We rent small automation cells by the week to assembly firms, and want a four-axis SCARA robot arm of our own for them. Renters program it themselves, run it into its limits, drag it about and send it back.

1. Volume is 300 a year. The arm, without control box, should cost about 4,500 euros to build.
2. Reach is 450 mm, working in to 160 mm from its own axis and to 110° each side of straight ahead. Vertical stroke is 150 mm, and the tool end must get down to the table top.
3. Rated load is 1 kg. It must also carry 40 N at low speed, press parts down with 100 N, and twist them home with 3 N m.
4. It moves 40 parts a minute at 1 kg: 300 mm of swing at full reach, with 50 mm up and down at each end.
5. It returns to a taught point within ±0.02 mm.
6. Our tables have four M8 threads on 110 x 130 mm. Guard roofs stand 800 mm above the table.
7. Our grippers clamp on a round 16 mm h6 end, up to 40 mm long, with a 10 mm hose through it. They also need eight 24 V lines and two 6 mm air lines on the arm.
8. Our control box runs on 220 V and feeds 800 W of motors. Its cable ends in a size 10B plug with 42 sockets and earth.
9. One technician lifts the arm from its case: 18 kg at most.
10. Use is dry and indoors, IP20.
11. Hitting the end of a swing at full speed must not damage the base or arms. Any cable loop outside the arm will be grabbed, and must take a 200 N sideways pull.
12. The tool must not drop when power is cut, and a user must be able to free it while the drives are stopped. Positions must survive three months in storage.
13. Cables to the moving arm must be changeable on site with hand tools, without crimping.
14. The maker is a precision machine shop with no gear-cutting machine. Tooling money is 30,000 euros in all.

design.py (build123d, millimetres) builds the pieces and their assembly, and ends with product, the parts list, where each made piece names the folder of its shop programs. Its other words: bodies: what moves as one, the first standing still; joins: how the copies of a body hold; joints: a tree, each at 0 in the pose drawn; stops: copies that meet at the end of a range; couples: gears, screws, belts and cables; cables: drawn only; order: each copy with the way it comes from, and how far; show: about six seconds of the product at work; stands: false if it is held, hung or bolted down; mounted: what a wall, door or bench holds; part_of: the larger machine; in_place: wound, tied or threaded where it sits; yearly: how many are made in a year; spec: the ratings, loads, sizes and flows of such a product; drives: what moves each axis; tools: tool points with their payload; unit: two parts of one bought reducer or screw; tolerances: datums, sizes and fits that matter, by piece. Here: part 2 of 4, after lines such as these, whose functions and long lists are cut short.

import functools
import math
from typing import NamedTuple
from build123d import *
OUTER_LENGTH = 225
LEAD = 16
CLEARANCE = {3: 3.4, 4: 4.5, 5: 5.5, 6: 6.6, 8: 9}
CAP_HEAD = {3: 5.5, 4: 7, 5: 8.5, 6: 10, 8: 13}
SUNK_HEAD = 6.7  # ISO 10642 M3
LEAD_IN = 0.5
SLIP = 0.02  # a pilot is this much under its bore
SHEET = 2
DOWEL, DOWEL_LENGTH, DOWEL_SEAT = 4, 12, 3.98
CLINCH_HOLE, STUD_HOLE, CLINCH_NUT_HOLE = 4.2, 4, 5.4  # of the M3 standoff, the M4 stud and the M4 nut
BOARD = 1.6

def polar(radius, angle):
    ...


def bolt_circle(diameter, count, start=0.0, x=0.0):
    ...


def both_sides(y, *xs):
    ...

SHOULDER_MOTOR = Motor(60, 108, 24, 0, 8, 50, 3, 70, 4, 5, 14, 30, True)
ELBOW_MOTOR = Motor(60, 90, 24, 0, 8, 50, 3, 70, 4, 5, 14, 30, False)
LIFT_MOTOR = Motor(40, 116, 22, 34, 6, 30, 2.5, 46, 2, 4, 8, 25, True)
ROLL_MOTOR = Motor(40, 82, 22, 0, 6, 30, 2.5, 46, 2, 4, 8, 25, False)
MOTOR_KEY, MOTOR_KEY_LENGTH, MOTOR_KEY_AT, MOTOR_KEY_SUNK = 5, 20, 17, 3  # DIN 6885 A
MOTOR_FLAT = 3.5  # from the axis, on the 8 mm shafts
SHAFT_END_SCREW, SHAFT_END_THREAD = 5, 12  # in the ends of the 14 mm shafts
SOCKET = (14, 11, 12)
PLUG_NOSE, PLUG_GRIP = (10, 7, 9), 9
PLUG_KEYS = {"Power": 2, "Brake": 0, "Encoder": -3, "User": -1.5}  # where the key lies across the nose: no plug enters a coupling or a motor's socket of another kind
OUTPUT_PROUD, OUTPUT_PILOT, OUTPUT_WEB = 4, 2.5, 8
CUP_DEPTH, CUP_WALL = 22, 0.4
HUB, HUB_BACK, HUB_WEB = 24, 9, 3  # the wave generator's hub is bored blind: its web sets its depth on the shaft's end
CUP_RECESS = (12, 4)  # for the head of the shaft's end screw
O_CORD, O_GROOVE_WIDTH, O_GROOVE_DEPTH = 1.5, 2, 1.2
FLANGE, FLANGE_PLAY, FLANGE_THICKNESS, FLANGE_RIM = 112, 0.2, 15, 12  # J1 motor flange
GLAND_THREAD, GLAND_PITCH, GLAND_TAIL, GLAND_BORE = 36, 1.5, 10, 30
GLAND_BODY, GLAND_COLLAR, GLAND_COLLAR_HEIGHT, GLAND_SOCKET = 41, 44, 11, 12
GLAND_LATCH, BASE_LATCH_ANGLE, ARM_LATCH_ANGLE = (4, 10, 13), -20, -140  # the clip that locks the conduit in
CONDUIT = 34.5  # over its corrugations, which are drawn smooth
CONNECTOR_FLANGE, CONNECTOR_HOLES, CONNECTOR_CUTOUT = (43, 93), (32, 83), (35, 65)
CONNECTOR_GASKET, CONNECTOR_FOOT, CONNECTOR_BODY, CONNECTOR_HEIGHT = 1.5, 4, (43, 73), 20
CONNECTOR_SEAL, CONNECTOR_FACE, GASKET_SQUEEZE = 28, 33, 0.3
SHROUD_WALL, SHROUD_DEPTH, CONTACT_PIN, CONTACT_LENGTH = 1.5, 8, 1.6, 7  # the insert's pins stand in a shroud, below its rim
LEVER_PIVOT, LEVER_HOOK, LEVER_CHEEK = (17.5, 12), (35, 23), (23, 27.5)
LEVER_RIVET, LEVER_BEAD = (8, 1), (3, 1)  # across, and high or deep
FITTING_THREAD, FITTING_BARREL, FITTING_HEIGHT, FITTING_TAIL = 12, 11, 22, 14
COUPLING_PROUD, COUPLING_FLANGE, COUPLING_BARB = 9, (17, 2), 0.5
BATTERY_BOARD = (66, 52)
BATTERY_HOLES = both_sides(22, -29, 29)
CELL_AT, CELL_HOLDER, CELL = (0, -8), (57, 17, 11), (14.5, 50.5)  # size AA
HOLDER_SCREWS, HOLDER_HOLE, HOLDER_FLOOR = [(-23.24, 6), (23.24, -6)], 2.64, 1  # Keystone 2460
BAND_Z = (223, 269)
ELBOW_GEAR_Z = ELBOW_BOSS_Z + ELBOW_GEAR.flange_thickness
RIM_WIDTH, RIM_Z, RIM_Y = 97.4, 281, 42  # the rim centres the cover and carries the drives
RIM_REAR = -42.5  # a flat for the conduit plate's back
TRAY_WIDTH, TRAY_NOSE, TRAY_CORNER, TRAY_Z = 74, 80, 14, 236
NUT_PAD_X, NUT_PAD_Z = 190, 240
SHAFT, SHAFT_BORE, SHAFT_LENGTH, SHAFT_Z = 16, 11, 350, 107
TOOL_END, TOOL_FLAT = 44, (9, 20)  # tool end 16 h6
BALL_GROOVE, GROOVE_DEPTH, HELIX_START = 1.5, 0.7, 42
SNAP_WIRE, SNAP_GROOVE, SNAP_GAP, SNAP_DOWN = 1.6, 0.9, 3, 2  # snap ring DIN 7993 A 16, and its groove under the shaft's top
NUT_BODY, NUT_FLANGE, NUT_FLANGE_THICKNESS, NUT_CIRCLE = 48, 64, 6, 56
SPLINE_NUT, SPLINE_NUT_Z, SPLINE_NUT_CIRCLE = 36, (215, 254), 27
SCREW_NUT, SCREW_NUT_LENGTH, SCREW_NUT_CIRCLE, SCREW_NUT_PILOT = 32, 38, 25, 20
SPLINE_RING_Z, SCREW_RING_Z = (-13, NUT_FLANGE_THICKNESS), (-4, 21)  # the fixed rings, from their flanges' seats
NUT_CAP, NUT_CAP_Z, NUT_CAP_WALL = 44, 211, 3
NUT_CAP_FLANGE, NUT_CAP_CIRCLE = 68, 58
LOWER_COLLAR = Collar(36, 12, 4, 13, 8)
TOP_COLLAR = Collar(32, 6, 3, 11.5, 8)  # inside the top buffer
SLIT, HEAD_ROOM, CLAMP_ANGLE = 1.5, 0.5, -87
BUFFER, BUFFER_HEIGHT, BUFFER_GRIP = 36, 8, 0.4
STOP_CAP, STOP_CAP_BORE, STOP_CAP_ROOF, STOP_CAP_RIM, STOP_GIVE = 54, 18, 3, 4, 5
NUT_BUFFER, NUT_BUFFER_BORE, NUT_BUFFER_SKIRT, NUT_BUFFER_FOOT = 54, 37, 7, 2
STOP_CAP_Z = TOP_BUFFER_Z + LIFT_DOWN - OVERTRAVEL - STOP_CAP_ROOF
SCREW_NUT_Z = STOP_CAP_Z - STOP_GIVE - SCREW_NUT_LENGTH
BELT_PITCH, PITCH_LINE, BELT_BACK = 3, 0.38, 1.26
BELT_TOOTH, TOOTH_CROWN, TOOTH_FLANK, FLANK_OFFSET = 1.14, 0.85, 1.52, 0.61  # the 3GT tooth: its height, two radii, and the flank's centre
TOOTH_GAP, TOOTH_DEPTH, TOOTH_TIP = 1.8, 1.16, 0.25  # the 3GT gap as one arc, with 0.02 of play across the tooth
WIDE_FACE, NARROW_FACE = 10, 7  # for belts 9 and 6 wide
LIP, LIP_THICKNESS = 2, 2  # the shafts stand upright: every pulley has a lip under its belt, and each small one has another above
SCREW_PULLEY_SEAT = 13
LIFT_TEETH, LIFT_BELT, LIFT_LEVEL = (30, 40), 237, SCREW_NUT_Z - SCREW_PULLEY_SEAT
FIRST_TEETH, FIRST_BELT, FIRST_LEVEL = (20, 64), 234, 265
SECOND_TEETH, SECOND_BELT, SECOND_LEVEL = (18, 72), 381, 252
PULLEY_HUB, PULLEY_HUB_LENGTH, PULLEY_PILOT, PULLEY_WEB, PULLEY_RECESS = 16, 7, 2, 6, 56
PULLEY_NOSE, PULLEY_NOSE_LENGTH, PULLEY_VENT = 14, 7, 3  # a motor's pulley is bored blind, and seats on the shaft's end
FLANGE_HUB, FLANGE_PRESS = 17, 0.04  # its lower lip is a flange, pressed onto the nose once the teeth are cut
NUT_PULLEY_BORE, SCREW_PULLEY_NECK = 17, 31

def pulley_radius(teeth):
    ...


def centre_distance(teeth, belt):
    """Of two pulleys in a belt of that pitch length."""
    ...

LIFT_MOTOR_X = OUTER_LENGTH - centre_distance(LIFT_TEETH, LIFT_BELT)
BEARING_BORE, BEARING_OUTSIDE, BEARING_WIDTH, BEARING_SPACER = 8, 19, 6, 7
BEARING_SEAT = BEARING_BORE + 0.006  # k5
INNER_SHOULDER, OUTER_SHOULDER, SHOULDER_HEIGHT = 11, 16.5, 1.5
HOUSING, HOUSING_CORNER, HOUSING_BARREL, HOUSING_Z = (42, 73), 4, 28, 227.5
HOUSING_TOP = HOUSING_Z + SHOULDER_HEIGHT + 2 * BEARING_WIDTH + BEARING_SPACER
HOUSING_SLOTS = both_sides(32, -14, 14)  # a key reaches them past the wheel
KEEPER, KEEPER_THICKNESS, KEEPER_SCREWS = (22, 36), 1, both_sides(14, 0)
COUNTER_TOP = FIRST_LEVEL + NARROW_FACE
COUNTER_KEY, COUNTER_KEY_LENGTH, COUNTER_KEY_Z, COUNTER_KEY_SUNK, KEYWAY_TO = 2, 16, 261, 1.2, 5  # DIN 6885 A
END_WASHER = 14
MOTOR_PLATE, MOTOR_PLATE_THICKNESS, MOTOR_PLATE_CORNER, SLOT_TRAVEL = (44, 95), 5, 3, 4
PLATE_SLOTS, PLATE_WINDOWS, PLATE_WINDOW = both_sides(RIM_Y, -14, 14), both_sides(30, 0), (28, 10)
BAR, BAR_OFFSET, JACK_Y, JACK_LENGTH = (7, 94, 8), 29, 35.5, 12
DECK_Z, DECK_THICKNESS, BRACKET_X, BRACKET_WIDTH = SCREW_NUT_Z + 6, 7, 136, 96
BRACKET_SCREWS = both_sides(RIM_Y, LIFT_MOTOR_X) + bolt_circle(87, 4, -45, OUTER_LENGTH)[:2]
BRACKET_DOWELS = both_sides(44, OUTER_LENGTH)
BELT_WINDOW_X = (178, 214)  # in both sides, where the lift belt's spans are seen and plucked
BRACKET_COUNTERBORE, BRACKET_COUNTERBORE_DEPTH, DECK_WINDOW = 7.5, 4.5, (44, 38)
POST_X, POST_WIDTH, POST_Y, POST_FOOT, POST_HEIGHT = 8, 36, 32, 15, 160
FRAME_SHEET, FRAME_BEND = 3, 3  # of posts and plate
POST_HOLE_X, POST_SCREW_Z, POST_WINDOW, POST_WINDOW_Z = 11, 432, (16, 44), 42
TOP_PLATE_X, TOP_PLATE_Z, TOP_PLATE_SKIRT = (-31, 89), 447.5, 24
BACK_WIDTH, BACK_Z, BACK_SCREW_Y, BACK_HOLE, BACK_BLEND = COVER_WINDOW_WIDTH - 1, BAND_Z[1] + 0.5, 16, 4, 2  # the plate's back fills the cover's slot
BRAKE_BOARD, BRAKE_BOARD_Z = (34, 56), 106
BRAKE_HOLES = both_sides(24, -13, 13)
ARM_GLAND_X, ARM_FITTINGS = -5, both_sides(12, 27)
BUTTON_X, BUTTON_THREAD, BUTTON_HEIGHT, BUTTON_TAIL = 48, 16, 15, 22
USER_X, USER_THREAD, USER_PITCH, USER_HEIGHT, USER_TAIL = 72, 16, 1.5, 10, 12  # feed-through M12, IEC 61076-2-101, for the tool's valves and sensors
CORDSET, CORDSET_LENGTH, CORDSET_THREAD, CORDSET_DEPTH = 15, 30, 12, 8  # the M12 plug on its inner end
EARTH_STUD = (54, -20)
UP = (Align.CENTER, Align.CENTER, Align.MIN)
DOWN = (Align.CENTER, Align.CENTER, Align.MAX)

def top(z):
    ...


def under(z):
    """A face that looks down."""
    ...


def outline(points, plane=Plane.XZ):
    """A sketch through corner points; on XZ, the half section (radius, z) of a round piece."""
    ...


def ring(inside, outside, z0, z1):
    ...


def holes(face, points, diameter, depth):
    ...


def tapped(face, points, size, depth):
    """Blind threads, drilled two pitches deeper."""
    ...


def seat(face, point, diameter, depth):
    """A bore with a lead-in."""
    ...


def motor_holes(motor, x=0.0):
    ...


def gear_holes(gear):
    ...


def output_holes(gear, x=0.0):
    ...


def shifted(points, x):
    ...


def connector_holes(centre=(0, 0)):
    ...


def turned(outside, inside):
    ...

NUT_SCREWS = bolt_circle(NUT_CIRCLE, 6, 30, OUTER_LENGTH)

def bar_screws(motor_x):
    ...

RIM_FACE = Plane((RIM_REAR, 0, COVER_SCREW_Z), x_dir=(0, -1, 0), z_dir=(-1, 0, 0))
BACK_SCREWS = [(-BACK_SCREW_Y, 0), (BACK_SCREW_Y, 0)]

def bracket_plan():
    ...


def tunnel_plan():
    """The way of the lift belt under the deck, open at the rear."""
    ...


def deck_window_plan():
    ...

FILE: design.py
def make_nut_bracket():
    height = DECK_Z - RIM_Z
    with BuildPart() as bracket:
        extrude(top(RIM_Z) * bracket_plan(), height)
        extrude(top(RIM_Z) * tunnel_plan(), height - DECK_THICKNESS, mode=Mode.SUBTRACT)
        with Locations((sum(BELT_WINDOW_X) / 2, 0, RIM_Z)):
            Box(BELT_WINDOW_X[1] - BELT_WINDOW_X[0], BRACKET_WIDTH, height - DECK_THICKNESS, align=UP, mode=Mode.SUBTRACT)
        extrude(top(RIM_Z) * deck_window_plan(), height, mode=Mode.SUBTRACT)
        seat(top(DECK_Z), (OUTER_LENGTH, 0), NUT_BODY, DECK_THICKNESS)
        holes(top(DECK_Z), NUT_SCREWS, 4, DECK_THICKNESS)
        holes(top(DECK_Z), BRACKET_SCREWS, CLEARANCE[4], height)
        holes(top(DECK_Z), BRACKET_SCREWS, BRACKET_COUNTERBORE, BRACKET_COUNTERBORE_DEPTH)
        holes(top(DECK_Z), BRACKET_DOWELS, DOWEL + SLIP, height)
        holes(top(DECK_Z), shifted(PLATE_SLOTS, LIFT_MOTOR_X), 4, height)
        holes(top(DECK_Z), bar_screws(LIFT_MOTOR_X), 3, DECK_THICKNESS)
    return bracket.part


NUT_CAP_HEIGHT = BAND_Z[0] + NUT_CAP_WALL - NUT_CAP_Z
NUT_CAP_OUTSIDE = [(NUT_CAP / 2 - 3.5, 0), (NUT_CAP / 2 - 1, 2), (NUT_CAP / 2, 5), (NUT_CAP / 2, NUT_CAP_HEIGHT - NUT_CAP_WALL), (NUT_CAP_FLANGE / 2, NUT_CAP_HEIGHT - NUT_CAP_WALL),
                   (NUT_CAP_FLANGE / 2, NUT_CAP_HEIGHT - LEAD_IN), (NUT_CAP_FLANGE / 2 - LEAD_IN, NUT_CAP_HEIGHT)]
NUT_CAP_INSIDE = [(NUT_CAP / 2 - NUT_CAP_WALL, NUT_CAP_HEIGHT), (NUT_CAP / 2 - NUT_CAP_WALL, NUT_CAP_WALL), (NUT_PULLEY_BORE / 2, NUT_CAP_WALL), (NUT_PULLEY_BORE / 2, 0)]


def make_nut_cap():
    with BuildPart() as nut_cap:
        revolve(outline(NUT_CAP_OUTSIDE + NUT_CAP_INSIDE), Axis.Z)
        with Locations(under(NUT_CAP_HEIGHT - NUT_CAP_WALL)), Locations(*bolt_circle(NUT_CAP_CIRCLE, 3)):
            CounterSinkHole(CLEARANCE[3] / 2, SUNK_HEAD / 2, NUT_CAP_WALL, counter_sink_angle=90)
    return nut_cap.part


def make_motor_plate():
    with BuildPart() as plate:
        with BuildSketch():
            RectangleRounded(*MOTOR_PLATE, MOTOR_PLATE_CORNER)
            Circle(LIFT_MOTOR.pilot / 2 + 0.15, mode=Mode.SUBTRACT)
            with Locations(*PLATE_SLOTS):
                SlotCenterToCenter(SLOT_TRAVEL, CLEARANCE[4], mode=Mode.SUBTRACT)
            with Locations(*PLATE_WINDOWS):
                SlotOverall(*PLATE_WINDOW, mode=Mode.SUBTRACT)
        extrude(amount=MOTOR_PLATE_THICKNESS)
        holes(top(MOTOR_PLATE_THICKNESS), plate_motor_holes(), LIFT_MOTOR.screw, MOTOR_PLATE_THICKNESS)
    return plate.part


def plate_motor_holes():
    """The motor hangs shaft down, so its two ears lie on the other diagonal."""
    return [(x, -y) for x, y in motor_holes(LIFT_MOTOR)]


BAR_FACE = Plane((BAR[0] / 2, 0, MOTOR_PLATE_THICKNESS / 2 + 0.5), x_dir=(0, 1, 0), z_dir=(1, 0, 0))


def make_tension_bar():
    """Two jack screws in it push a motor plate along its slots."""
    with BuildPart() as bar:
        Box(*BAR, align=UP)
        holes(top(BAR[2]), both_sides(RIM_Y, 0), CLEARANCE[3], BAR[2])
        holes(BAR_FACE, [(-JACK_Y, 0), (JACK_Y, 0)], 3, BAR[0])
    return bar.part


# ================================================================ pulleys and countershaft
def tooth_gaps(teeth, z):
    r = pulley_radius(teeth)
    with BuildSketch() as wheel:
        Circle(r)
        with PolarLocations(r - TOOTH_DEPTH + TOOTH_GAP / 2, teeth):
            Circle(TOOTH_GAP / 2, mode=Mode.SUBTRACT)
        fillet(wheel.vertices(), TOOTH_TIP)
    with BuildSketch(top(z)) as gaps:
        Circle(r + TOOTH_DEPTH)
        add(wheel.sketch, mode=Mode.SUBTRACT)
    return gaps.sketch


def bore(diameter, z0, z1):
    """From z1 down to z0, with a lead-in at both ends."""
    r = diameter / 2
    return [(r + LEAD_IN, z1), (r, z1 - LEAD_IN), (r, z0 + LEAD_IN), (r + LEAD_IN, z0)]


LIFT_SHAFT_END = DECK_Z + MOTOR_PLATE_THICKNESS - LIFT_MOTOR.shaft_length - LIFT_LEVEL
ROLL_SHAFT_END = RIM_Z + MOTOR_PLATE_THICKNESS - ROLL_MOTOR.shaft_length - FIRST_LEVEL


def motor_pulley_profile(teeth, face, shaft_end, stock=0.0):
    r, lip, end = pulley_radius(teeth), face + LIP_THICKNESS, face + LIP_THICKNESS + PULLEY_HUB_LENGTH
    nose, tip = (PULLEY_NOSE + FLANGE_PRESS) / 2, -PULLEY_NOSE_LENGTH
    return ([(nose - LEAD_IN, tip), (nose, tip + 2 * LEAD_IN), (nose, 0), (r + stock, 0), (r + stock, face), (r + LIP, face), (r + LIP, lip), (PULLEY_HUB / 2, lip), (PULLEY_HUB / 2, end)],
            [*bore(LIFT_MOTOR.shaft, 0, end)[:2], (LIFT_MOTOR.shaft / 2, shaft_end), (PULLEY_VENT / 2, shaft_end), (PULLEY_VENT / 2, tip)])


def pulley_flange_profile(teeth):
    """It seats against the teeth's ends, on z = 0."""
    r, tip = pulley_radius(teeth) + LIP, -PULLEY_NOSE_LENGTH
    return [(FLANGE_HUB / 2, tip), (FLANGE_HUB / 2, -LIP_THICKNESS), (r, -LIP_THICKNESS), (r, 0)], [*bore(PULLEY_NOSE, tip, 0)[:2], (PULLEY_NOSE / 2, tip)]


def make_lift_pulley_flange():
    return turned(*pulley_flange_profile(LIFT_TEETH[0]))


def make_roll_pulley_flange():
    return turned(*pulley_flange_profile(FIRST_TEETH[0]))


def set_screw_faces(radius, z, angles=(0, 90)):
    return [Plane((*polar(radius, a), z), x_dir=(0, 0, 1), z_dir=(*polar(1, a), 0)) for a in angles]


def hub_middle(face):
    return face + LIP_THICKNESS + PULLEY_HUB_LENGTH / 2


def motor_pulley(teeth, face, shaft_end):
    outside, inside = motor_pulley_profile(teeth, face, shaft_end)
    with BuildPart() as pulley:
        revolve(outline(outside + inside), Axis.Z)
        extrude(tooth_gaps(teeth, 0), face, mode=Mode.SUBTRACT)
        for side in set_screw_faces(PULLEY_HUB / 2, hub_middle(face)):
            holes(side, [(0, 0)], 3, PULLEY_HUB / 2 - 2)
    return pulley.part


def make_lift_motor_pulley():
    return motor_pulley(LIFT_TEETH[0], WIDE_FACE, LIFT_SHAFT_END)


def make_roll_motor_pulley():
    return motor_pulley(FIRST_TEETH[0], NARROW_FACE, ROLL_SHAFT_END)


def counter_pulley_profile(teeth, face, neck, boss, stock=0.0):
    r, lip = pulley_radius(teeth), -LIP_THICKNESS
    return [(boss / 2, -neck), (boss / 2, lip), (r + LIP, lip), (r + LIP, 0), (r + stock, 0), (r + stock, face)], bore(BEARING_BORE, -neck, face)


def counter_pulley(teeth, face, neck, boss):
    outside, inside = counter_pulley_profile(teeth, face, neck, boss)
    with BuildPart() as pulley:
        revolve(outline(outside + inside), Axis.Z)
        extrude(tooth_gaps(teeth, 0), face, mode=Mode.SUBTRACT)
        with Locations((0, 0, -neck)):
            Box(KEYWAY_TO, COUNTER_KEY, neck + face, align=(Align.MIN, Align.CENTER, Align.MIN), mode=Mode.SUBTRACT)
    return pulley.part


PINION_NECK = SECOND_LEVEL - HOUSING_TOP
WHEEL_NECK = FIRST_LEVEL - SECOND_LEVEL - WIDE_FACE
WHEEL_BOSS = 2 * (pulley_radius(SECOND_TEETH[0]) + LIP)  # clamped on the pinion, it is the pinion's upper lip


def make_counter_pinion():
    return counter_pulley(SECOND_TEETH[0], WIDE_FACE, PINION_NECK, INNER_SHOULDER)


def make_counter_wheel():
    return counter_pulley(FIRST_TEETH[1], NARROW_FACE, WHEEL_NECK, WHEEL_BOSS)


def spline_pulley_profile():
    r, lip, web = pulley_radius(SECOND_TEETH[1]), -LIP_THICKNESS, PULLEY_PILOT + PULLEY_WEB
    return ([(r + LIP, lip), (r + LIP, 0), (r, 0), (r, WIDE_FACE)],
            [(PULLEY_RECESS / 2, WIDE_FACE), (PULLEY_RECESS / 2, web), (NUT_PULLEY_BORE / 2, web), (NUT_PULLEY_BORE / 2, PULLEY_PILOT),
             (SPLINE_NUT / 2, PULLEY_PILOT), *bore(SPLINE_NUT, lip, PULLEY_PILOT)[2:]])


def make_spline_pulley():
    outside, inside = spline_pulley_profile()
    with BuildPart() as pulley:
        revolve(outline(outside + inside), Axis.Z)
        extrude(tooth_gaps(SECOND_TEETH[1], 0), WIDE_FACE, mode=Mode.SUBTRACT)
        holes(under(0), bolt_circle(SPLINE_NUT_CIRCLE, 6), CLEARANCE[4], WIDE_FACE)
    return pulley.part


def screw_pulley_profile(stock=0.0):
    r, pilot, end = pulley_radius(LIFT_TEETH[1]), (SCREW_NUT_PILOT - SLIP) / 2, SCREW_PULLEY_SEAT + PULLEY_PILOT
    return ([(r + LIP, -LIP_THICKNESS), (r + LIP, 0), (r + stock, 0), (r + stock, WIDE_FACE), (SCREW_PULLEY_NECK / 2, WIDE_FACE), (SCREW_PULLEY_NECK / 2, SCREW_PULLEY_SEAT),
             (pilot, SCREW_PULLEY_SEAT), (pilot, end - LEAD_IN), (pilot - LEAD_IN, end)],
            [(NUT_PULLEY_BORE / 2, end), (NUT_PULLEY_BORE / 2, -LIP_THICKNESS)])


def make_screw_pulley():
    outside, inside = screw_pulley_profile()
    with BuildPart() as pulley:
        revolve(outline(outside + inside), Axis.Z)
        extrude(tooth_gaps(LIFT_TEETH[1], 0), WIDE_FACE, mode=Mode.SUBTRACT)
        holes(top(SCREW_PULLEY_SEAT), bolt_circle(SCREW_NUT_CIRCLE, 6), CLEARANCE[3], SCREW_PULLEY_SEAT + LIP_THICKNESS)
    return pulley.part


HOUSING_HEIGHT, HOUSING_FOOT = HOUSING_TOP - HOUSING_Z, TRAY_Z - HOUSING_Z


def housing_plan():
    with BuildSketch() as plan:
        RectangleRounded(*HOUSING, HOUSING_CORNER)
    return plan.sketch


def make_counter_housing():
    with BuildPart() as housing:
        with BuildSketch(top(HOUSING_FOOT)):
            add(housing_plan())
            with Locations(*HOUSING_SLOTS):
                SlotCenterToCenter(SLOT_TRAVEL, CLEARANCE[4], mode=Mode.SUBTRACT)
        extrude(amount=HOUSING_HEIGHT - HOUSING_FOOT)
        Cylinder(HOUSING_BARREL / 2, HOUSING_FOOT, align=UP)
        seat(top(HOUSING_HEIGHT), (0, 0), BEARING_OUTSIDE, HOUSING_HEIGHT - SHOULDER_HEIGHT)
        holes(under(0), [(0, 0)], OUTER_SHOULDER, SHOULDER_HEIGHT)
        tapped(top(HOUSING_HEIGHT), KEEPER_SCREWS, 3, 7)
    return housing.part


def make_bearing_keeper():
    """Shuts both outer rings into the housing."""
    with BuildPart() as keeper:
        with BuildSketch():
            RectangleRounded(*KEEPER, HOUSING_CORNER)
        extrude(amount=KEEPER_THICKNESS)
        holes(top(KEEPER_THICKNESS), [(0, 0)], OUTER_SHOULDER, KEEPER_THICKNESS)
        holes(top(KEEPER_THICKNESS), KEEPER_SCREWS, CLEARANCE[3], KEEPER_THICKNESS)
    return keeper.part


COUNTER_LENGTH = COUNTER_TOP - 0.5 - HOUSING_Z
COUNTER_SEAT = HOUSING_HEIGHT - 0.5
COUNTER_PROFILE = [(INNER_SHOULDER / 2, 0), (INNER_SHOULDER / 2, SHOULDER_HEIGHT), (BEARING_SEAT / 2, SHOULDER_HEIGHT), (BEARING_SEAT / 2, COUNTER_SEAT),
                   ((BEARING_BORE - SLIP) / 2, COUNTER_SEAT + 0.5), ((BEARING_BORE - SLIP) / 2, COUNTER_LENGTH - LEAD_IN), ((BEARING_BORE - SLIP) / 2 - LEAD_IN, COUNTER_LENGTH)]


def key_plan(width, length, floor, z):
    """A parallel key's outline on the floor of its keyway, which looks toward +x."""
    with BuildSketch(Plane.YZ.offset(floor)) as plan:
        with Locations((0, z)):
            SlotOverall(length, width, rotation=90)
    return plan.sketch


def make_countershaft():
    with BuildPart() as shaft:
        revolve(outline([(0, 0), *COUNTER_PROFILE, (0, COUNTER_LENGTH)]), Axis.Z)
        extrude(key_plan(COUNTER_KEY, COUNTER_KEY_LENGTH, BEARING_BORE / 2 - COUNTER_KEY_SUNK, COUNTER_KEY_Z - HOUSING_Z), COUNTER_KEY, mode=Mode.SUBTRACT)
        tapped(top(COUNTER_LENGTH), [(0, 0)], 3, 7)
    return shaft.part


INNER_SPACER, OUTER_SPACER = (BEARING_BORE + 0.1, INNER_SHOULDER), (OUTER_SHOULDER, BEARING_OUTSIDE - 0.1)


def make_inner_spacer():
    with BuildPart() as spacer:
        revolve(outline(ring(*INNER_SPACER, 0, BEARING_SPACER)), Axis.Z)
    return spacer.part


def make_outer_spacer():
    with BuildPart() as spacer:
        revolve(outline(ring(*OUTER_SPACER, 0, BEARING_SPACER)), Axis.Z)
    return spacer.part


def make_end_washer():
    with BuildPart() as washer:
        Cylinder(END_WASHER / 2, SHEET, align=UP)
        holes(top(SHEET), [(0, 0)], CLEARANCE[3], SHEET)
    return washer.part


# ================================================================ stroke stops
SNAP_RECESS = (SHAFT / 2 + SNAP_GROOVE, TOP_COLLAR.height - SNAP_DOWN - SNAP_WIRE / 2)
LOWER_COLLAR_INSIDE = bore(SHAFT, 0, LOWER_COLLAR.height)
TOP_COLLAR_INSIDE = [(SNAP_RECESS[0], TOP_COLLAR.height), SNAP_RECESS, (SHAFT / 2, SNAP_RECESS[1]), *LOWER_COLLAR_INSIDE[2:]]


def collar_outside(collar):
    r = collar.diameter / 2
    return [(r - LEAD_IN, 0), (r, LEAD_IN), (r, collar.height - LEAD_IN), (r - LEAD_IN, collar.height)]


def clamp_face(collar):
    """Where the clamp screw's head bears; the slit lies along +x."""
    return Plane((collar.x, -collar.seat, collar.height / 2), x_dir=(1, 0, 0), z_dir=(0, -1, 0))


def head_room(collar):
    return CAP_HEAD[collar.screw] + HEAD_ROOM


def slit_ring(collar, inside):
    with BuildPart() as clamp:
        revolve(outline(collar_outside(collar) + inside), Axis.Z)
        Box(collar.diameter, SLIT, collar.height, align=(Align.MIN, Align.CENTER, Align.MIN), mode=Mode.SUBTRACT)
        holes(clamp_face(collar), [(0, 0)], collar.screw, collar.diameter)
        holes(clamp_face(collar), [(0, 0)], CLEARANCE[collar.screw], collar.seat)
    return clamp.part


def make_lower_collar():
    blank, r = slit_ring(LOWER_COLLAR, LOWER_COLLAR_INSIDE), LOWER_COLLAR.diameter / 2
    with BuildPart() as clamp:
        add(blank)
        holes(clamp_face(LOWER_COLLAR).offset(r), [(0, 0)], head_room(LOWER_COLLAR), r)
    return clamp.part


def make_top_collar():
    """The shaft hangs on the snap ring, which this collar's recess keeps shut; the screw only takes up the play."""
    blank, size = slit_ring(TOP_COLLAR, TOP_COLLAR_INSIDE), TOP_COLLAR.diameter
    with BuildPart() as clamp:
        add(blank)
        with Locations((TOP_COLLAR.x - head_room(TOP_COLLAR) / 2, -TOP_COLLAR.seat, 0)):
            Box(size, size, TOP_COLLAR.height, align=(Align.MIN, Align.MAX, Align.MIN), mode=Mode.SUBTRACT)
    return clamp.part


BUFFER_OUTSIDE = [(BUFFER / 2 - 1, 0), (BUFFER / 2, 1), (BUFFER / 2, BUFFER_HEIGHT - LEAD_IN), (BUFFER / 2 - LEAD_IN, BUFFER_HEIGHT)]
LOWER_BUFFER_INSIDE = bore(SHAFT - BUFFER_GRIP, 0, BUFFER_HEIGHT)
TOP_BUFFER_FLOOR, TOP_BUFFER_ROOM = BUFFER_HEIGHT - TOP_COLLAR.height, TOP_COLLAR.diameter + 0.4
TOP_BUFFER_INSIDE = [(TOP_BUFFER_ROOM / 2, BUFFER_HEIGHT), (TOP_BUFFER_ROOM / 2, TOP_BUFFER_FLOOR), ((SHAFT - BUFFER_GRIP) / 2, TOP_BUFFER_FLOOR), *LOWER_BUFFER_INSIDE[2:]]
KEY_NOTCH, KEY_NOTCH_AT, TIP_HOLE = 12, polar(17, -45), 4
TIP_FACE = Plane((TOP_COLLAR.x, BUFFER / 2, TOP_BUFFER_FLOOR + TOP_COLLAR.height / 2), x_dir=(1, 0, 0), z_dir=(0, 1, 0))
NUT_BUFFER_Z = DECK_Z + SCREW_RING_Z[1]
NUT_BUFFER_HEIGHT, NUT_BUFFER_GRIP = STOP_CAP_Z - NUT_BUFFER_Z, (NUT_BODY - BUFFER_GRIP) / 2
NUT_BUFFER_OUTSIDE = [(NUT_BUFFER / 2, -NUT_BUFFER_SKIRT), (NUT_BUFFER / 2, NUT_BUFFER_FOOT), (NUT_BODY / 2, NUT_BUFFER_FOOT),
                      (NUT_BODY / 2, NUT_BUFFER_HEIGHT - LEAD_IN), (NUT_BODY / 2 - LEAD_IN, NUT_BUFFER_HEIGHT)]
NUT_BUFFER_INSIDE = [(NUT_BUFFER_BORE / 2, NUT_BUFFER_HEIGHT), (NUT_BUFFER_BORE / 2, 0), (NUT_BUFFER_GRIP, 0), *bore(2 * NUT_BUFFER_GRIP, -NUT_BUFFER_SKIRT, 0)[2:]]
STOP_CAP_OUTSIDE = [(STOP_CAP / 2, -STOP_CAP_RIM), (STOP_CAP / 2, STOP_CAP_ROOF - LEAD_IN), (STOP_CAP / 2 - LEAD_IN, STOP_CAP_ROOF)]
STOP_CAP_INSIDE = [*bore(STOP_CAP_BORE, 0, STOP_CAP_ROOF)[:2], (STOP_CAP_BORE / 2, 0), (NUT_BUFFER_GRIP, 0), *bore(2 * NUT_BUFFER_GRIP, -STOP_CAP_RIM, 0)[2:]]


def make_lower_buffer():
    with BuildPart() as buffer:
        revolve(outline(BUFFER_OUTSIDE + LOWER_BUFFER_INSIDE), Axis.Z)
    return buffer.part


def make_top_buffer():
    """A cup round the top collar, with a notch for the screw's head and a hole for its tip."""
    with BuildPart() as buffer:
        revolve(outline(BUFFER_OUTSIDE + TOP_BUFFER_INSIDE), Axis.Z)
        holes(top(BUFFER_HEIGHT), [KEY_NOTCH_AT], KEY_NOTCH, TOP_COLLAR.height)
        holes(TIP_FACE, [(0, 0)], TIP_HOLE, BUFFER / 2)
    return buffer.part


def make_nut_buffer():
    """A sleeve round the screw nut and clear of it; its skirt is stretched over the bearing's fixed ring."""
    return turned(NUT_BUFFER_OUTSIDE, NUT_BUFFER_INSIDE)


def make_stop_cap():
    """Its rim grips the nut buffer; the top buffer lands on its roof."""
    return turned(STOP_CAP_OUTSIDE, STOP_CAP_INSIDE)


# ================================================================ conduit bracket and boards
POST_FOOT_HOLES = [(x, RIM_Y - POST_Y) for x in (-POST_HOLE_X, POST_HOLE_X)]
POST_TOP_HOLES = [(x, POST_SCREW_Z - RIM_Z) for x in (-POST_HOLE_X, POST_HOLE_X)]
POST_BOARD_HOLES = [(x, BRAKE_BOARD_Z + z) for x, z in BRAKE_HOLES]


def make_conduit_post():
    """An angle: its leg stands on y = 0 to 3, its foot points to +y."""
    leg = Plane((0, 0, 0), x_dir=(1, 0, 0), z_dir=(0, -1, 0))
    with BuildPart() as post:
        with BuildSketch(Plane.YZ) as section:
            Polygon((0, 0), (POST_FOOT, 0), (POST_FOOT, FRAME_SHEET), (FRAME_SHEET, FRAME_SHEET), (FRAME_SHEET, POST_HEIGHT), (0, POST_HEIGHT), align=None)
            fillet(section.vertices().sort_by_distance((FRAME_SHEET, FRAME_SHEET, 0))[0], FRAME_BEND)
            fillet(section.vertices().sort_by_distance((0, 0, 0))[0], FRAME_BEND + FRAME_SHEET)
        extrude(amount=POST_WIDTH / 2, both=True)
        with BuildSketch(leg):
            with Locations((0, POST_WINDOW_Z)):
                SlotOverall(POST_WINDOW[1], POST_WINDOW[0], rotation=90)
        extrude(amount=-FRAME_SHEET, mode=Mode.SUBTRACT)
        holes(top(FRAME_SHEET), POST_FOOT_HOLES, CLEARANCE[4], FRAME_SHEET)
        holes(leg, POST_TOP_HOLES, CLEARANCE[4], FRAME_SHEET)
        holes(leg, POST_BOARD_HOLES, CLINCH_HOLE, FRAME_SHEET)
    return post.part


SKIRT_HOLES = [(-POST_HOLE_X, 0), (POST_HOLE_X, 0)]
TOP_PLATE_HOLES = [([(ARM_GLAND_X, 0)], GLAND_THREAD + 0.5), (ARM_FITTINGS, FITTING_THREAD + 0.3), ([(BUTTON_X, 0)], BUTTON_THREAD + 0.3), ([(USER_X, 0)], USER_THREAD + 0.3)]


def skirt(side):
    """The outside of the conduit plate's near (-1) or far (1) skirt."""
    return Plane((POST_X, side * POST_Y, POST_SCREW_Z - TOP_PLATE_Z), x_dir=(1, 0, 0), z_dir=(0, side, 0))


def make_conduit_plate():
    """A channel between both posts, its top on z = 0; its back reaches down to the arm's rim."""
    half, inside, back, foot = POST_Y, POST_Y - FRAME_SHEET, RIM_REAR - FRAME_SHEET, BACK_Z - TOP_PLATE_Z
    with BuildPart() as plate:
        with BuildSketch(Plane.YZ.offset(TOP_PLATE_X[0])) as section:
            Polygon((-half, -TOP_PLATE_SKIRT), (-inside, -TOP_PLATE_SKIRT), (-inside, -FRAME_SHEET), (inside, -FRAME_SHEET), (inside, -TOP_PLATE_SKIRT),
                    (half, -TOP_PLATE_SKIRT), (half, 0), (-half, 0), align=None)
            fillet(section.vertices().group_by(Axis.Y)[1], FRAME_BEND)
            fillet(section.vertices().group_by(Axis.Y)[-1], FRAME_BEND + FRAME_SHEET)
        extrude(amount=TOP_PLATE_X[1] - TOP_PLATE_X[0])
        with BuildSketch(Plane.XZ) as angle:
            Polygon((back, foot), (RIM_REAR, foot), (RIM_REAR, -FRAME_SHEET), (TOP_PLATE_X[0], -FRAME_SHEET), (TOP_PLATE_X[0], 0), (back, 0), align=None)
            fillet(angle.vertices().sort_by_distance((RIM_REAR, -FRAME_SHEET, 0))[0], FRAME_BEND)
            fillet(angle.vertices().sort_by_distance((back, 0, 0))[0], FRAME_BEND + FRAME_SHEET)
        extrude(amount=BACK_WIDTH / 2, both=True)
        fillet(plate.edges().filter_by(Axis.Z).filter_by(lambda e: math.dist((e.center().X, abs(e.center().Y)), (TOP_PLATE_X[0], BACK_WIDTH / 2)) < 0.1), BACK_BLEND)
        holes(Pos(-FRAME_SHEET, 0, -TOP_PLATE_Z) * RIM_FACE.location, BACK_SCREWS, BACK_HOLE, FRAME_SHEET)
        for points, diameter in TOP_PLATE_HOLES:
            holes(top(0), points, diameter, FRAME_SHEET)
        holes(top(0), [EARTH_STUD], STUD_HOLE, FRAME_SHEET)
        for side in (-1, 1):
            holes(skirt(side), SKIRT_HOLES, CLINCH_NUT_HOLE, FRAME_SHEET)
    return plate.part


def board(size, points):
    with BuildPart() as bare:
        with BuildSketch():
            Rectangle(*size)
        extrude(amount=BOARD)
        holes(top(BOARD), points, 3.2, BOARD)
    return bare.part


def make_battery_board():
    with BuildPart() as bare:
        add(board(BATTERY_BOARD, BATTERY_HOLES))
        holes(top(BOARD), [(CELL_AT[0] + x, CELL_AT[1] + y) for x, y in HOLDER_SCREWS], HOLDER_HOLE, BOARD)
    return bare.part


def make_brake_board():
    return board(BRAKE_BOARD, BRAKE_HOLES)


# ================================================================ bought: servo motors (flange face on z = 0, shaft toward +z)
def socket_places(motor):
    """Mouths of the power and the encoder socket, on the motor's -x side."""
    side, back = -motor.frame / 2, -motor.length
    if motor.radial_plugs:
        return [Plane((side - SOCKET[2], 0, z), x_dir=(0, 1, 0), z_dir=(-1, 0, 0)).location for z in (back + motor.encoder + motor.brake + 12, back + motor.encoder / 2)]
    return [Plane((side - SOCKET[1] / 2, y, z), x_dir=(0, -1, 0), z_dir=(0, 0, -1)).location
            for y, z in ((-SOCKET[0] / 2 - 1, back + motor.encoder + 3), (SOCKET[0] / 2 + 1, back + 6))]

def socket(place, key_at=PLUG_KEYS["Power"]):
    """A keyed socket with a window for the plug's latch."""
    with Locations(place):
        Box(*SOCKET, align=DOWN)
        Box(PLUG_NOSE[0] + 0.2, PLUG_NOSE[1] + 0.2, PLUG_NOSE[2] + 0.5, align=DOWN, mode=Mode.SUBTRACT)
        with Locations((key_at, PLUG_NOSE[1] / 2, 0)):
            Box(2.2, 2.2, PLUG_NOSE[2], align=DOWN, mode=Mode.SUBTRACT)
        with Locations((SOCKET[0] / 2 - 1, 0, -PLUG_NOSE[2] + 2)):
            Box(2, 3.4, 3, mode=Mode.SUBTRACT)


def keyed_plug(key_at=PLUG_KEYS["Power"]):
    with BuildPart() as plug:
        Box(SOCKET[0] - 1, SOCKET[1] - 1, PLUG_GRIP, align=UP)
        fillet(plug.edges().filter_by(Axis.Z), 2)
        Box(*PLUG_NOSE, align=DOWN)
        with Locations((key_at, PLUG_NOSE[1] / 2, 0)):
            Box(2, 2, PLUG_NOSE[2] - 1, align=DOWN)
        x, z = PLUG_NOSE[0] / 2, -PLUG_NOSE[2]
        with Locations((x - 1.3, 0, 0)):
            Box(1, PLUG_NOSE[1], PLUG_NOSE[2], align=DOWN, mode=Mode.SUBTRACT)
        extrude(outline([(x, z + 1), (x + 0.6, z + 2.8), (x + 0.6, z + 3.4), (x, z + 3.4)]), 1.5, both=True)
    return plug.part


COUPLING_LENGTH = COUPLING_PROUD + SHEET + COUPLING_FLANGE[1]


def coupling(key_at):
    """A socket that snaps into a plate from behind, its mouth on z = 0; the barb sits on a springy arm."""
    side, plate = -SOCKET[0] / 2, -COUPLING_PROUD
    with BuildPart() as housing:
        socket(Location(), key_at)
        chamfer(housing.edges().filter_by(Axis.Z).filter_by(lambda e: abs(e.center().Y) > SOCKET[1] / 2 - 0.1), 0.3)
        with Locations((0, 0, -COUPLING_LENGTH)):
            Box(COUPLING_FLANGE[0], SOCKET[1], COUPLING_FLANGE[1], align=UP)
        with Locations((side + 1.1, 0, -1)):
            Box(0.8, SOCKET[1], COUPLING_PROUD + SHEET - 1, align=DOWN, mode=Mode.SUBTRACT)
        extrude(outline([(side, plate), (side - COUPLING_BARB, plate), (side - COUPLING_BARB, plate + 0.5), (side, plate + 3)]), 2, both=True)
    return housing.part


def motor_plan(motor, z):
    """The square frame, with its corners hollowed for the screw heads."""
    with BuildSketch(top(z)) as plan:
        Rectangle(motor.frame, motor.frame)
        with PolarLocations(motor.circle / 2 + motor.screw, 4, 45):
            SlotCenterToCenter(2 * motor.screw, CAP_HEAD[motor.screw] + 1.5, mode=Mode.SUBTRACT)
        Circle(motor.circle / 2, mode=Mode.INTERSECT)
    return plan.sketch


def winding(motor):
    return motor.length - motor.encoder - motor.brake


def stator(motor):
    with BuildPart() as case:
        with BuildSketch():
            RectangleRounded(motor.frame, motor.frame, motor.screw)
        extrude(amount=-motor.ear)
        extrude(motor_plan(motor, -motor.ear), motor.ear - winding(motor))
        revolve(outline([(0, 0), ((motor.pilot - SLIP) / 2, 0), ((motor.pilot - SLIP) / 2, motor.pilot_height - LEAD_IN),
                         (motor.pilot / 2 - LEAD_IN, motor.pilot_height), (0, motor.pilot_height)]), Axis.Z)
        holes(top(0), motor_holes(motor), CLEARANCE[motor.screw], motor.ear)
        holes(top(motor.pilot_height), [(0, 0)], motor.shaft + 0.05, motor.length)
        holes(top(-11.9), [(0, 0)], motor.frame / 2 + 1, winding(motor) - 21.8)
        socket(socket_places(motor)[0])
    return case.part


def rotor(motor):
    with BuildPart() as shaft:
        r, tail = (motor.shaft - SLIP) / 2, -motor.length + motor.encoder - 8
        revolve(outline([(0, tail), (r, tail), (r, 10 - winding(motor)), (motor.frame / 4, 10 - winding(motor)), (motor.frame / 4, -12), (r, -12),
                         (r, motor.shaft_length - LEAD_IN), (r - LEAD_IN, motor.shaft_length), (0, motor.shaft_length)]), Axis.Z)
        if motor.shaft > 10:
            extrude(key_plan(MOTOR_KEY, MOTOR_KEY_LENGTH, motor.shaft / 2 - MOTOR_KEY_SUNK, MOTOR_KEY_AT), MOTOR_KEY, mode=Mode.SUBTRACT)
            holes(top(motor.shaft_length), [(0, 0)], SHAFT_END_SCREW, SHAFT_END_THREAD)
        else:
            with Locations(*[(*polar(MOTOR_FLAT + motor.shaft / 2, a), motor.pilot_height + 2) for a in (0, -90)]):
                Box(motor.shaft, motor.shaft, motor.shaft_length, align=UP, mode=Mode.SUBTRACT)
    return shaft.part


def encoder(motor):
    face = motor.encoder - motor.length
    with BuildPart() as case:
        extrude(motor_plan(motor, face), -motor.encoder)
        holes(top(face), [(0, 0)], motor.frame * 0.7, motor.encoder - 3)
        socket(socket_places(motor)[1], PLUG_KEYS["Encoder"])
    return case.part


def make_lift_brake():
    with BuildPart() as brake:
        extrude(motor_plan(LIFT_MOTOR, -winding(LIFT_MOTOR)), -LIFT_MOTOR.brake)
        holes(top(-winding(LIFT_MOTOR)), [(0, 0)], LIFT_MOTOR.shaft + 1, LIFT_MOTOR.brake)
    return brake.part


def key(width, length):
    with BuildPart() as parallel_key:
        extrude(key_plan(width, length, 0, 0), width)
    return parallel_key.part


# ================================================================ bought: strain wave units (input face on z = 0, output toward +z)
def circular_spline(gear):
    inside, pilot = gear.cup / 2 + 0.1, (gear.pilot - SLIP) / 2
    with BuildPart() as spline:
        revolve(outline([(inside, -gear.pilot_height), (pilot - LEAD_IN, -gear.pilot_height), (pilot, LEAD_IN - gear.pilot_height), (pilot, 0),
                         (gear.flange / 2, 0), (gear.flange / 2, gear.flange_thickness), (inside, gear.flange_thickness)]), Axis.Z)
        holes(top(gear.flange_thickness), gear_holes(gear), CLEARANCE[gear.screw], gear.flange_thickness)
    return spline.part


def raceway(gear, gap):
    """The crossed rollers' ring, from the input side to the seal."""
    r, z = gear.race / 2 + gap, CUP_DEPTH + 5
    return [(r, CUP_DEPTH), (r, z - 3), (r + 3, z), (r, z + 3), (r, gear.length - OUTPUT_PROUD)]


def output_bearing(gear):
    with BuildPart() as bearing:
        revolve(outline([(gear.cup / 2 + 1, gear.flange_thickness), (gear.cup / 2 + 1, CUP_DEPTH - 0.5), (gear.race / 2 + 0.03, CUP_DEPTH - 0.5), *raceway(gear, 0.03)[1:],
                         (gear.body / 2, gear.length - OUTPUT_PROUD), (gear.body / 2, gear.flange_thickness)]), Axis.Z)
    return bearing.part


def flexspline(gear):
    """The cup with the bearing's inner ring and the output flange."""
    cup, pilot = gear.cup / 2, (gear.output - SLIP) / 2
    with BuildPart() as output:
        revolve(outline([(0, CUP_DEPTH), (cup - CUP_WALL, CUP_DEPTH), (cup - CUP_WALL, 0), (cup, 0), (cup, CUP_DEPTH), *raceway(gear, 0),
                         (pilot, gear.length - OUTPUT_PROUD), (pilot, gear.length - LEAD_IN), (pilot - LEAD_IN, gear.length), (0, gear.length)]), Axis.Z)
        holes(top(gear.length), output_holes(gear), gear.output_screw, 10)
        holes(under(CUP_DEPTH), [(0, 0)], *CUP_RECESS)
    return output.part


SHOULDER_SHAFT_END = SHOULDER_MOTOR.shaft_length - FLANGE_THICKNESS
ELBOW_SHAFT_END = ELBOW_MOTOR.shaft_length - (TRAY_Z - ELBOW_GEAR_Z)


def wave_generator(gear, shaft_end):
    # Oval, a fiftieth of the cup wider over its long axis, with a thin ball bearing round it; drawn round
    r, shaft, front, hole = gear.cup / 2 - CUP_WALL - 0.15, SHOULDER_MOTOR.shaft, shaft_end + HUB_WEB, CLEARANCE[SHAFT_END_SCREW] / 2
    with BuildPart() as generator:
        revolve(outline([(HUB / 2, -HUB_BACK), (HUB / 2, 1), (r, 1), (r, 8), (r - 1, 9), (HUB / 2, 9), (HUB / 2, front), (hole, front), (hole, shaft_end),
                         (shaft / 2, shaft_end), *bore(shaft, -HUB_BACK, shaft_end)[2:]]), Axis.Z)
        with Locations((0, 0, -HUB_BACK)):
            Box(shaft / 2 + 2.3, MOTOR_KEY, HUB_BACK + shaft_end, align=(Align.MIN, Align.CENTER, Align.MIN), mode=Mode.SUBTRACT)
    return generator.part


def o_ring(size):
    with BuildPart() as seal:
        Torus((size + O_CORD) / 2, O_CORD / 2)
    return seal.part


# ================================================================ bought: ball screw spline
SPLINE_TRACKS = 3


def make_tool_shaft():
    """The helix and the three tracks run out at the top, over which both nuts go on."""
    centre, start = SHAFT / 2 + BALL_GROOVE - GROOVE_DEPTH, HELIX_START
    turn = Helix(LEAD, LEAD, centre, center=(0, 0, start))
    track = sweep(Plane.XZ * Pos(centre, start) * Circle(BALL_GROOVE), turn, is_frenet=True)
    with BuildPart() as shaft:
        r = (SHAFT - SLIP / 2) / 2
        revolve(outline([(r - LEAD_IN, 0), (r, LEAD_IN), (r, SHAFT_LENGTH - LEAD_IN), (r - LEAD_IN, SHAFT_LENGTH), (SHAFT_BORE / 2, SHAFT_LENGTH), (SHAFT_BORE / 2, 0)]), Axis.Z)
        with PolarLocations(centre, SPLINE_TRACKS, 60), Locations((0, 0, TOOL_END)):
            Cylinder(BALL_GROOVE, SHAFT_LENGTH, align=UP, mode=Mode.SUBTRACT)
        with Locations((0, 0, SHAFT_LENGTH - SNAP_DOWN)):
            Torus((SHAFT - SNAP_WIRE) / 2 + SNAP_GROOVE, SNAP_GROOVE, mode=Mode.SUBTRACT)
        for k in range(math.ceil((SHAFT_LENGTH + BALL_GROOVE - start) / LEAD)):
            add(Pos(0, 0, k * LEAD) * track, mode=Mode.SUBTRACT, clean=False)
        with Locations((SHAFT - 1, 0, TOOL_FLAT[0])):
            Box(SHAFT, SHAFT, TOOL_FLAT[1] - TOOL_FLAT[0], align=UP, mode=Mode.SUBTRACT)
    return shaft.part


def make_snap_ring():
    with BuildPart() as wire:
        Torus(SHAFT / 2, SNAP_WIRE / 2)
        Box(SHAFT, SNAP_GAP, SHAFT, align=(Align.MIN, Align.CENTER, Align.CENTER), mode=Mode.SUBTRACT)
    return wire.part


def nut_race(diameter, z0, z1, gap=0.0):
    """A nut's outside between the two ball rows of its support bearing."""
    r = diameter / 2 + gap
    return [(r, z0), (r, z0 + 3), (r + 2, z0 + 5), (r + 2, z1 - 5), (r, z1 - 3), (r, z1)]


def nut_ring(diameter, span):
    """Outer ring of a nut's bearing, the flange's seat on z = 0."""
    body = (NUT_BODY - SLIP) / 2
    upper = [(body, span[1]), (body, NUT_FLANGE_THICKNESS)] if span[1] > NUT_FLANGE_THICKNESS else []
    with BuildPart() as outer:
        revolve(outline([*nut_race(diameter, *span, 0.03), *upper, (NUT_FLANGE / 2, NUT_FLANGE_THICKNESS), (NUT_FLANGE / 2, 0), (body, 0),
                         (body, span[0] + LEAD_IN), (body - LEAD_IN, span[0])]), Axis.Z)
        holes(top(NUT_FLANGE_THICKNESS), shifted(NUT_SCREWS, -OUTER_LENGTH), CLEARANCE[4], NUT_FLANGE_THICKNESS)
    return outer.part


SPLINE_ENDS = tuple(z - NUT_PAD_Z for z in SPLINE_NUT_Z)
SCREW_ENDS = (SCREW_NUT_Z - DECK_Z, SCREW_NUT_Z + SCREW_NUT_LENGTH - DECK_Z)


def make_spline_nut():
    low, high = SPLINE_ENDS
    r = (SPLINE_NUT - SLIP) / 2
    with BuildPart() as nut:
        revolve(outline([(r, low), *nut_race(2 * r, *SPLINE_RING_Z)[1:-1], (r, high - LEAD_IN), (r - LEAD_IN, high), *bore(SHAFT + 0.06, low, high)]), Axis.Z)
        with PolarLocations(SHAFT / 2 + BALL_GROOVE - GROOVE_DEPTH, SPLINE_TRACKS, 60), Locations((0, 0, low + 2)):
            Cylinder(BALL_GROOVE - 0.03, high - low - 4, align=UP)
        holes(top(high), bolt_circle(SPLINE_NUT_CIRCLE, 6), 4, 8)
    return nut.part


def make_screw_nut():
    low, high = SCREW_ENDS
    with BuildPart() as nut:
        revolve(outline([(SCREW_NUT / 2, low), *nut_race(SCREW_NUT, *SCREW_RING_Z)[1:-1], (SCREW_NUT / 2, high), *bore(SHAFT + 0.06, low, high)]), Axis.Z)
        holes(under(low), [(0, 0)], SCREW_NUT_PILOT, PULLEY_PILOT + 0.5)
        holes(under(low), bolt_circle(SCREW_NUT_CIRCLE, 6), 3, 7)
    return nut.part


def belt_tooth():
    """It stands on y = 0 and points to -y."""
    root, middle = TOOTH_FLANK - FLANK_OFFSET, BELT_TOOTH - TOOTH_CROWN
    x, y = polar(TOOTH_FLANK, math.degrees(math.atan2(middle, FLANK_OFFSET)))
    x -= FLANK_OFFSET
    with BuildSketch(mode=Mode.PRIVATE) as tooth:
        with BuildLine():
            RadiusArc((root, 0), (x, -y), TOOTH_FLANK)
            ThreePointArc((x, -y), (0, -BELT_TOOTH), (-x, -y))
            RadiusArc((-x, -y), (-root, 0), TOOTH_FLANK)
            Polyline((-root, 0), (-root, BELT_BACK / 2), (root, BELT_BACK / 2), (root, 0))
        make_face()
    return tooth.sketch


def belt(teeth, length, face):
    """Small pulley at the origin, large one along +x; its teeth show on the free runs."""
    span, (small, large) = centre_distance(teeth, length), (pulley_radius(z) + 0.02 for z in teeth)
    lean = math.degrees(math.asin((large - small) / span))
    run, tooth = span * math.cos(math.radians(lean)), belt_tooth()
    with BuildPart() as loop:
        with BuildSketch(top(0.5)):
            for grow, mode in ((BELT_BACK, Mode.ADD), (0, Mode.SUBTRACT)):
                a, b = polar(small + grow, 90 + lean), polar(large + grow, 90 + lean)
                with BuildLine():
                    ThreePointArc(a, (-small - grow, 0), (a[0], -a[1]))
                    Line((a[0], -a[1]), (span + b[0], -b[1]))
                    ThreePointArc((span + b[0], -b[1]), (span + large + grow, 0), (span + b[0], b[1]))
                    Line((span + b[0], b[1]), a)
                make_face(mode=mode)
            along = [s for s in range(0, int(run), BELT_PITCH) if math.sqrt(3 * small) + 1 < s < run - math.sqrt(3 * large) - 1]
            with Locations(*[Rot(0, 0, side * lean) * Pos(s, side * small) * Rot(0, 0, 90 - 90 * side) for side in (-1, 1) for s in along]):
                add(tooth)
        extrude(amount=face - 1)
    return loop.part


# ================================================================ bought: connector (plate on z = 0), glands, fittings
def make_connector_gasket():
    with BuildPart() as gasket:
        with BuildSketch():
            RectangleRounded(CONNECTOR_FLANGE[0] + 2, CONNECTOR_FLANGE[1] + 2, 5)
            RectangleRounded(*CONNECTOR_CUTOUT, 2, mode=Mode.SUBTRACT)
        extrude(amount=CONNECTOR_GASKET + GASKET_SQUEEZE)
        holes(under(0), connector_holes(), CLEARANCE[4], CONNECTOR_GASKET + GASKET_SQUEEZE)
    return gasket.part


def make_connector_housing():
    with BuildPart() as housing:
        with BuildSketch(top(CONNECTOR_GASKET)):
            RectangleRounded(*CONNECTOR_FLANGE, 4)
        extrude(amount=CONNECTOR_FOOT)
        with BuildSketch(top(CONNECTOR_GASKET)):
            RectangleRounded(*CONNECTOR_BODY, 5)
        extrude(amount=CONNECTOR_HEIGHT - CONNECTOR_GASKET)
        with BuildSketch(Plane.YZ):
            with Locations(*[(side * LEVER_PIVOT[1], LEVER_PIVOT[0] - 1) for side in (-1, 1)]):
                Circle(2.5)
        extrude(amount=LEVER_CHEEK[1], both=True)
        for side in (-1, 1):
            with Locations(Plane((side * LEVER_CHEEK[1], 0, LEVER_PIVOT[0] - 1), x_dir=(0, 1, 0), z_dir=(side, 0, 0))), Locations((-LEVER_PIVOT[1], 0), (LEVER_PIVOT[1], 0)):
                Cone(LEVER_RIVET[0] / 2, LEVER_RIVET[0] / 2 - 1.5, LEVER_RIVET[1], align=UP)
        with BuildSketch():
            RectangleRounded(*CONNECTOR_CUTOUT, 2)
        extrude(amount=CONNECTOR_HEIGHT, mode=Mode.SUBTRACT)
        holes(top(CONNECTOR_GASKET + CONNECTOR_FOOT), connector_holes(), CLEARANCE[4], CONNECTOR_FOOT)
    return housing.part


def make_connector_seal():
    with BuildPart() as seal:
        with BuildSketch(top(CONNECTOR_HEIGHT)):
            RectangleRounded(CONNECTOR_BODY[0] - 1, CONNECTOR_BODY[1] - 1, 5)
            RectangleRounded(*CONNECTOR_CUTOUT, 2, mode=Mode.SUBTRACT)
        extrude(amount=CONNECTOR_SEAL - CONNECTOR_HEIGHT)
    return seal.part


def make_connector_insert():
    """42 pins and earth: the live side, the control box's cable, has the sockets."""
    with BuildPart() as insert:
        with BuildSketch(top(CONNECTOR_GASKET)):
            RectangleRounded(*CONNECTOR_CUTOUT, 2)
        extrude(amount=CONNECTOR_SEAL - CONNECTOR_GASKET)
        shroud = (CONNECTOR_CUTOUT[0] - 1, CONNECTOR_CUTOUT[1] - 14)
        with BuildSketch(top(CONNECTOR_SEAL)):
            RectangleRounded(*shroud, 2)
        extrude(amount=CONNECTOR_FACE - CONNECTOR_SEAL)
        with BuildSketch(top(CONNECTOR_FACE)):
            RectangleRounded(*(size - 2 * SHROUD_WALL for size in shroud), 1)
        extrude(amount=-SHROUD_DEPTH, mode=Mode.SUBTRACT)
        with Locations(top(CONNECTOR_FACE - SHROUD_DEPTH)), GridLocations(5, 6.5, 6, 7):
            Cylinder(CONTACT_PIN / 2, CONTACT_LENGTH, align=UP)
        with Locations(top(CONNECTOR_SEAL)), GridLocations(27, 57, 2, 2):
            Cylinder(2.6, 2, align=UP)
    return insert.part


def make_connector_lever():
    """Two hooked cheeks and the grip between them; it lies toward +y."""
    (pz, py), (hz, hy), end = LEVER_PIVOT, LEVER_HOOK, CONNECTOR_FLANGE[1] / 2 + 1.5
    with BuildPart() as lever:
        with BuildSketch(Plane.YZ.offset(LEVER_CHEEK[0])):
            with BuildLine():
                ThreePointArc((py, pz + 5.5), (py - 6.5, pz - 1), (py, pz - 7.5))
                ThreePointArc((py, pz - 7.5), (py + 14, pz - 8.5), (end, pz - 6))
                Line((end, pz - 6), (end, pz - 1))
                ThreePointArc((end, pz - 1), (hy + 11, hz - 8), (hy + 2, hz + 3))
                ThreePointArc((hy + 2, hz + 3), (hy - 4, hz + 1), (hy - 1, hz - 4))
                ThreePointArc((hy - 1, hz - 4), (hy, hz - 9), (py, pz + 5.5))
            make_face()
            with Locations((py, pz - 1)):
                Circle(2.5, mode=Mode.SUBTRACT)
            with Locations((py + 24, pz - 1)):
                SlotOverall(6, 2, rotation=70, mode=Mode.SUBTRACT)
        extrude(amount=LEVER_CHEEK[1] - LEVER_CHEEK[0])
        with Locations(Plane.YZ.offset(LEVER_CHEEK[1])), Locations((hy, hz)):
            Cylinder(2.5, 1.5, align=UP)
        with BuildSketch(Plane.YZ.offset(LEVER_CHEEK[1])):
            with BuildLine(mode=Mode.PRIVATE):
                bead = ThreePointArc((py + 7, pz - 0.5), (py + 14, pz + 5.5), (py + 15, pz + 12))
            SlotArc(bead, LEVER_BEAD[0])
        extrude(amount=-LEVER_BEAD[1], mode=Mode.SUBTRACT)
        mirror(about=Plane.YZ)
        bridge = [(end - 2, pz - 6), (end, pz - 6), (end, pz - 1), (end - 2, pz - 1)]
        extrude(outline(bridge, Plane.YZ), LEVER_CHEEK[0], both=True)
        grip = [(end, pz - 3.5), (end + 6, pz - 7), (end + 7, pz - 5), (end, pz - 1)]
        extrude(outline(grip, Plane.YZ), LEVER_CHEEK[0] - 4, both=True)
    return lever.part


def gland(height):
    """For corrugated conduit of 34.5 mm, thread M36 x 1.5."""
    neck, body, head = GLAND_THREAD / 2, GLAND_BODY / 2, GLAND_COLLAR / 2
    with BuildPart() as fitting:
        revolve(outline([(GLAND_BORE / 2, -GLAND_TAIL), (neck, -GLAND_TAIL), (neck, 0), (body, 0), (body, height - GLAND_COLLAR_HEIGHT), (head, height - GLAND_COLLAR_HEIGHT + 1),
                         (head, height - 1), (head - 1, height), (CONDUIT / 2 + 0.2, height), (CONDUIT / 2 + 0.2, height - GLAND_SOCKET), (GLAND_BORE / 2, height - GLAND_SOCKET)]), Axis.Z)
        with BuildSketch():
            RegularPolygon(body, 8, major_radius=False, rotation=22.5)
            Circle(body - 1, mode=Mode.SUBTRACT)
        extrude(amount=7)
        with Locations((head + 1, 0, height - GLAND_COLLAR_HEIGHT + 1)):
            Box(*GLAND_LATCH, align=(Align.MAX, Align.CENTER, Align.MIN))
    return fitting.part


def nut(thread, across, height, sides=6):
    with BuildPart() as plain:
        with BuildSketch():
            RegularPolygon(across / 2, sides, major_radius=False)
            Circle(thread / 2, mode=Mode.SUBTRACT)
        extrude(amount=height)
    return plain.part


def make_air_fitting():
    """Push-in bulkhead union for 6 mm tube."""
    r, barrel = FITTING_THREAD / 2, FITTING_BARREL / 2
    with BuildPart() as fitting:
        revolve(outline([(3, -FITTING_TAIL), (r, -FITTING_TAIL), (r, 0), (barrel, 0), (barrel, FITTING_HEIGHT - 3), (4, FITTING_HEIGHT - 3), (4, FITTING_HEIGHT - 1.5),
                         (barrel, FITTING_HEIGHT - 1.5), (barrel, FITTING_HEIGHT), (3, FITTING_HEIGHT), (3, 6), (2, 6), (2, -2), (3, -2)]), Axis.Z)
        with BuildSketch():
            RegularPolygon(r + 1, 6, major_radius=False)
            Circle(4, mode=Mode.SUBTRACT)
        extrude(amount=6)
    return fitting.part


def make_release_button():
    r = BUTTON_THREAD / 2
    with BuildPart() as button:
        revolve(outline([(0, -BUTTON_TAIL), (r - 1, -BUTTON_TAIL), (r - 1, -10), (r, -10), (r, 0), (r + 1, 0), (r + 1, BUTTON_HEIGHT - 4), (0, BUTTON_HEIGHT - 4)]), Axis.Z)
    return button.part


def make_button_lens():
    with BuildPart() as lens:
        with Locations((0, 0, BUTTON_HEIGHT - 4)):
            Cylinder(BUTTON_THREAD / 2 - 1, 4, align=UP)
        fillet(lens.edges().group_by(Axis.Z)[-1], 1.5)
    return lens.part


def make_user_socket():
    """Eight contacts in a keyed insert, which run through to a threaded plug end below."""
    r, end = USER_THREAD / 2, -USER_TAIL - CORDSET_DEPTH
    with BuildPart() as outlet:
        revolve(outline([(0, end), (CORDSET_THREAD / 2, end), (CORDSET_THREAD / 2, -USER_TAIL), (r, -USER_TAIL), (r, 0), (r - 0.5, 0), (r - 0.5, USER_HEIGHT),
                         (6, USER_HEIGHT), (6, 2), (4, 2), (4, USER_HEIGHT - 1), (0, USER_HEIGHT - 1)]), Axis.Z)
        with BuildSketch():
            RegularPolygon(r + 1, 6, major_radius=False)
            Circle(r - 1, mode=Mode.SUBTRACT)
        extrude(amount=3)
        holes(top(USER_HEIGHT - 1), [(0, 0), *bolt_circle(5.5, 8)[1:]], 0.9, 6)
        holes(top(USER_HEIGHT - 1), [(4, 0)], 1.6, 6)
    return outlet.part


def make_cordset_plug():
    """Its mouth on z = 0: the coupling nut, then the moulded grip."""
    r, nut_end = CORDSET / 2, -CORDSET_DEPTH - 3
    return turned([(0, -CORDSET_LENGTH), (r - 3, -CORDSET_LENGTH), (r - 1, nut_end), (r, nut_end), (r, 0)], [(CORDSET_THREAD / 2, 0), (CORDSET_THREAD / 2, -CORDSET_DEPTH), (0, -CORDSET_DEPTH)])


CELL_SEAT = Pos(-CELL[1] / 2, 0, CELL[0] / 2 + HOLDER_FLOOR) * Rot(0, 90, 0)


def make_cell_holder():
    with BuildPart() as holder:
        Box(*CELL_HOLDER, align=UP)
        with Locations(CELL_SEAT):
            Cylinder(CELL[0] / 2, CELL[1], align=UP, mode=Mode.SUBTRACT)
        with Locations(top(HOLDER_FLOOR)):
            Box(CELL[1], CELL[0] - 4, CELL_HOLDER[2], align=UP, mode=Mode.SUBTRACT)
            with Locations(*HOLDER_SCREWS):
                Box(5.2, 6, CELL_HOLDER[2], align=UP, mode=Mode.SUBTRACT)
        holes(top(HOLDER_FLOOR), HOLDER_SCREWS, HOLDER_HOLE, HOLDER_FLOOR)
    return holder.part
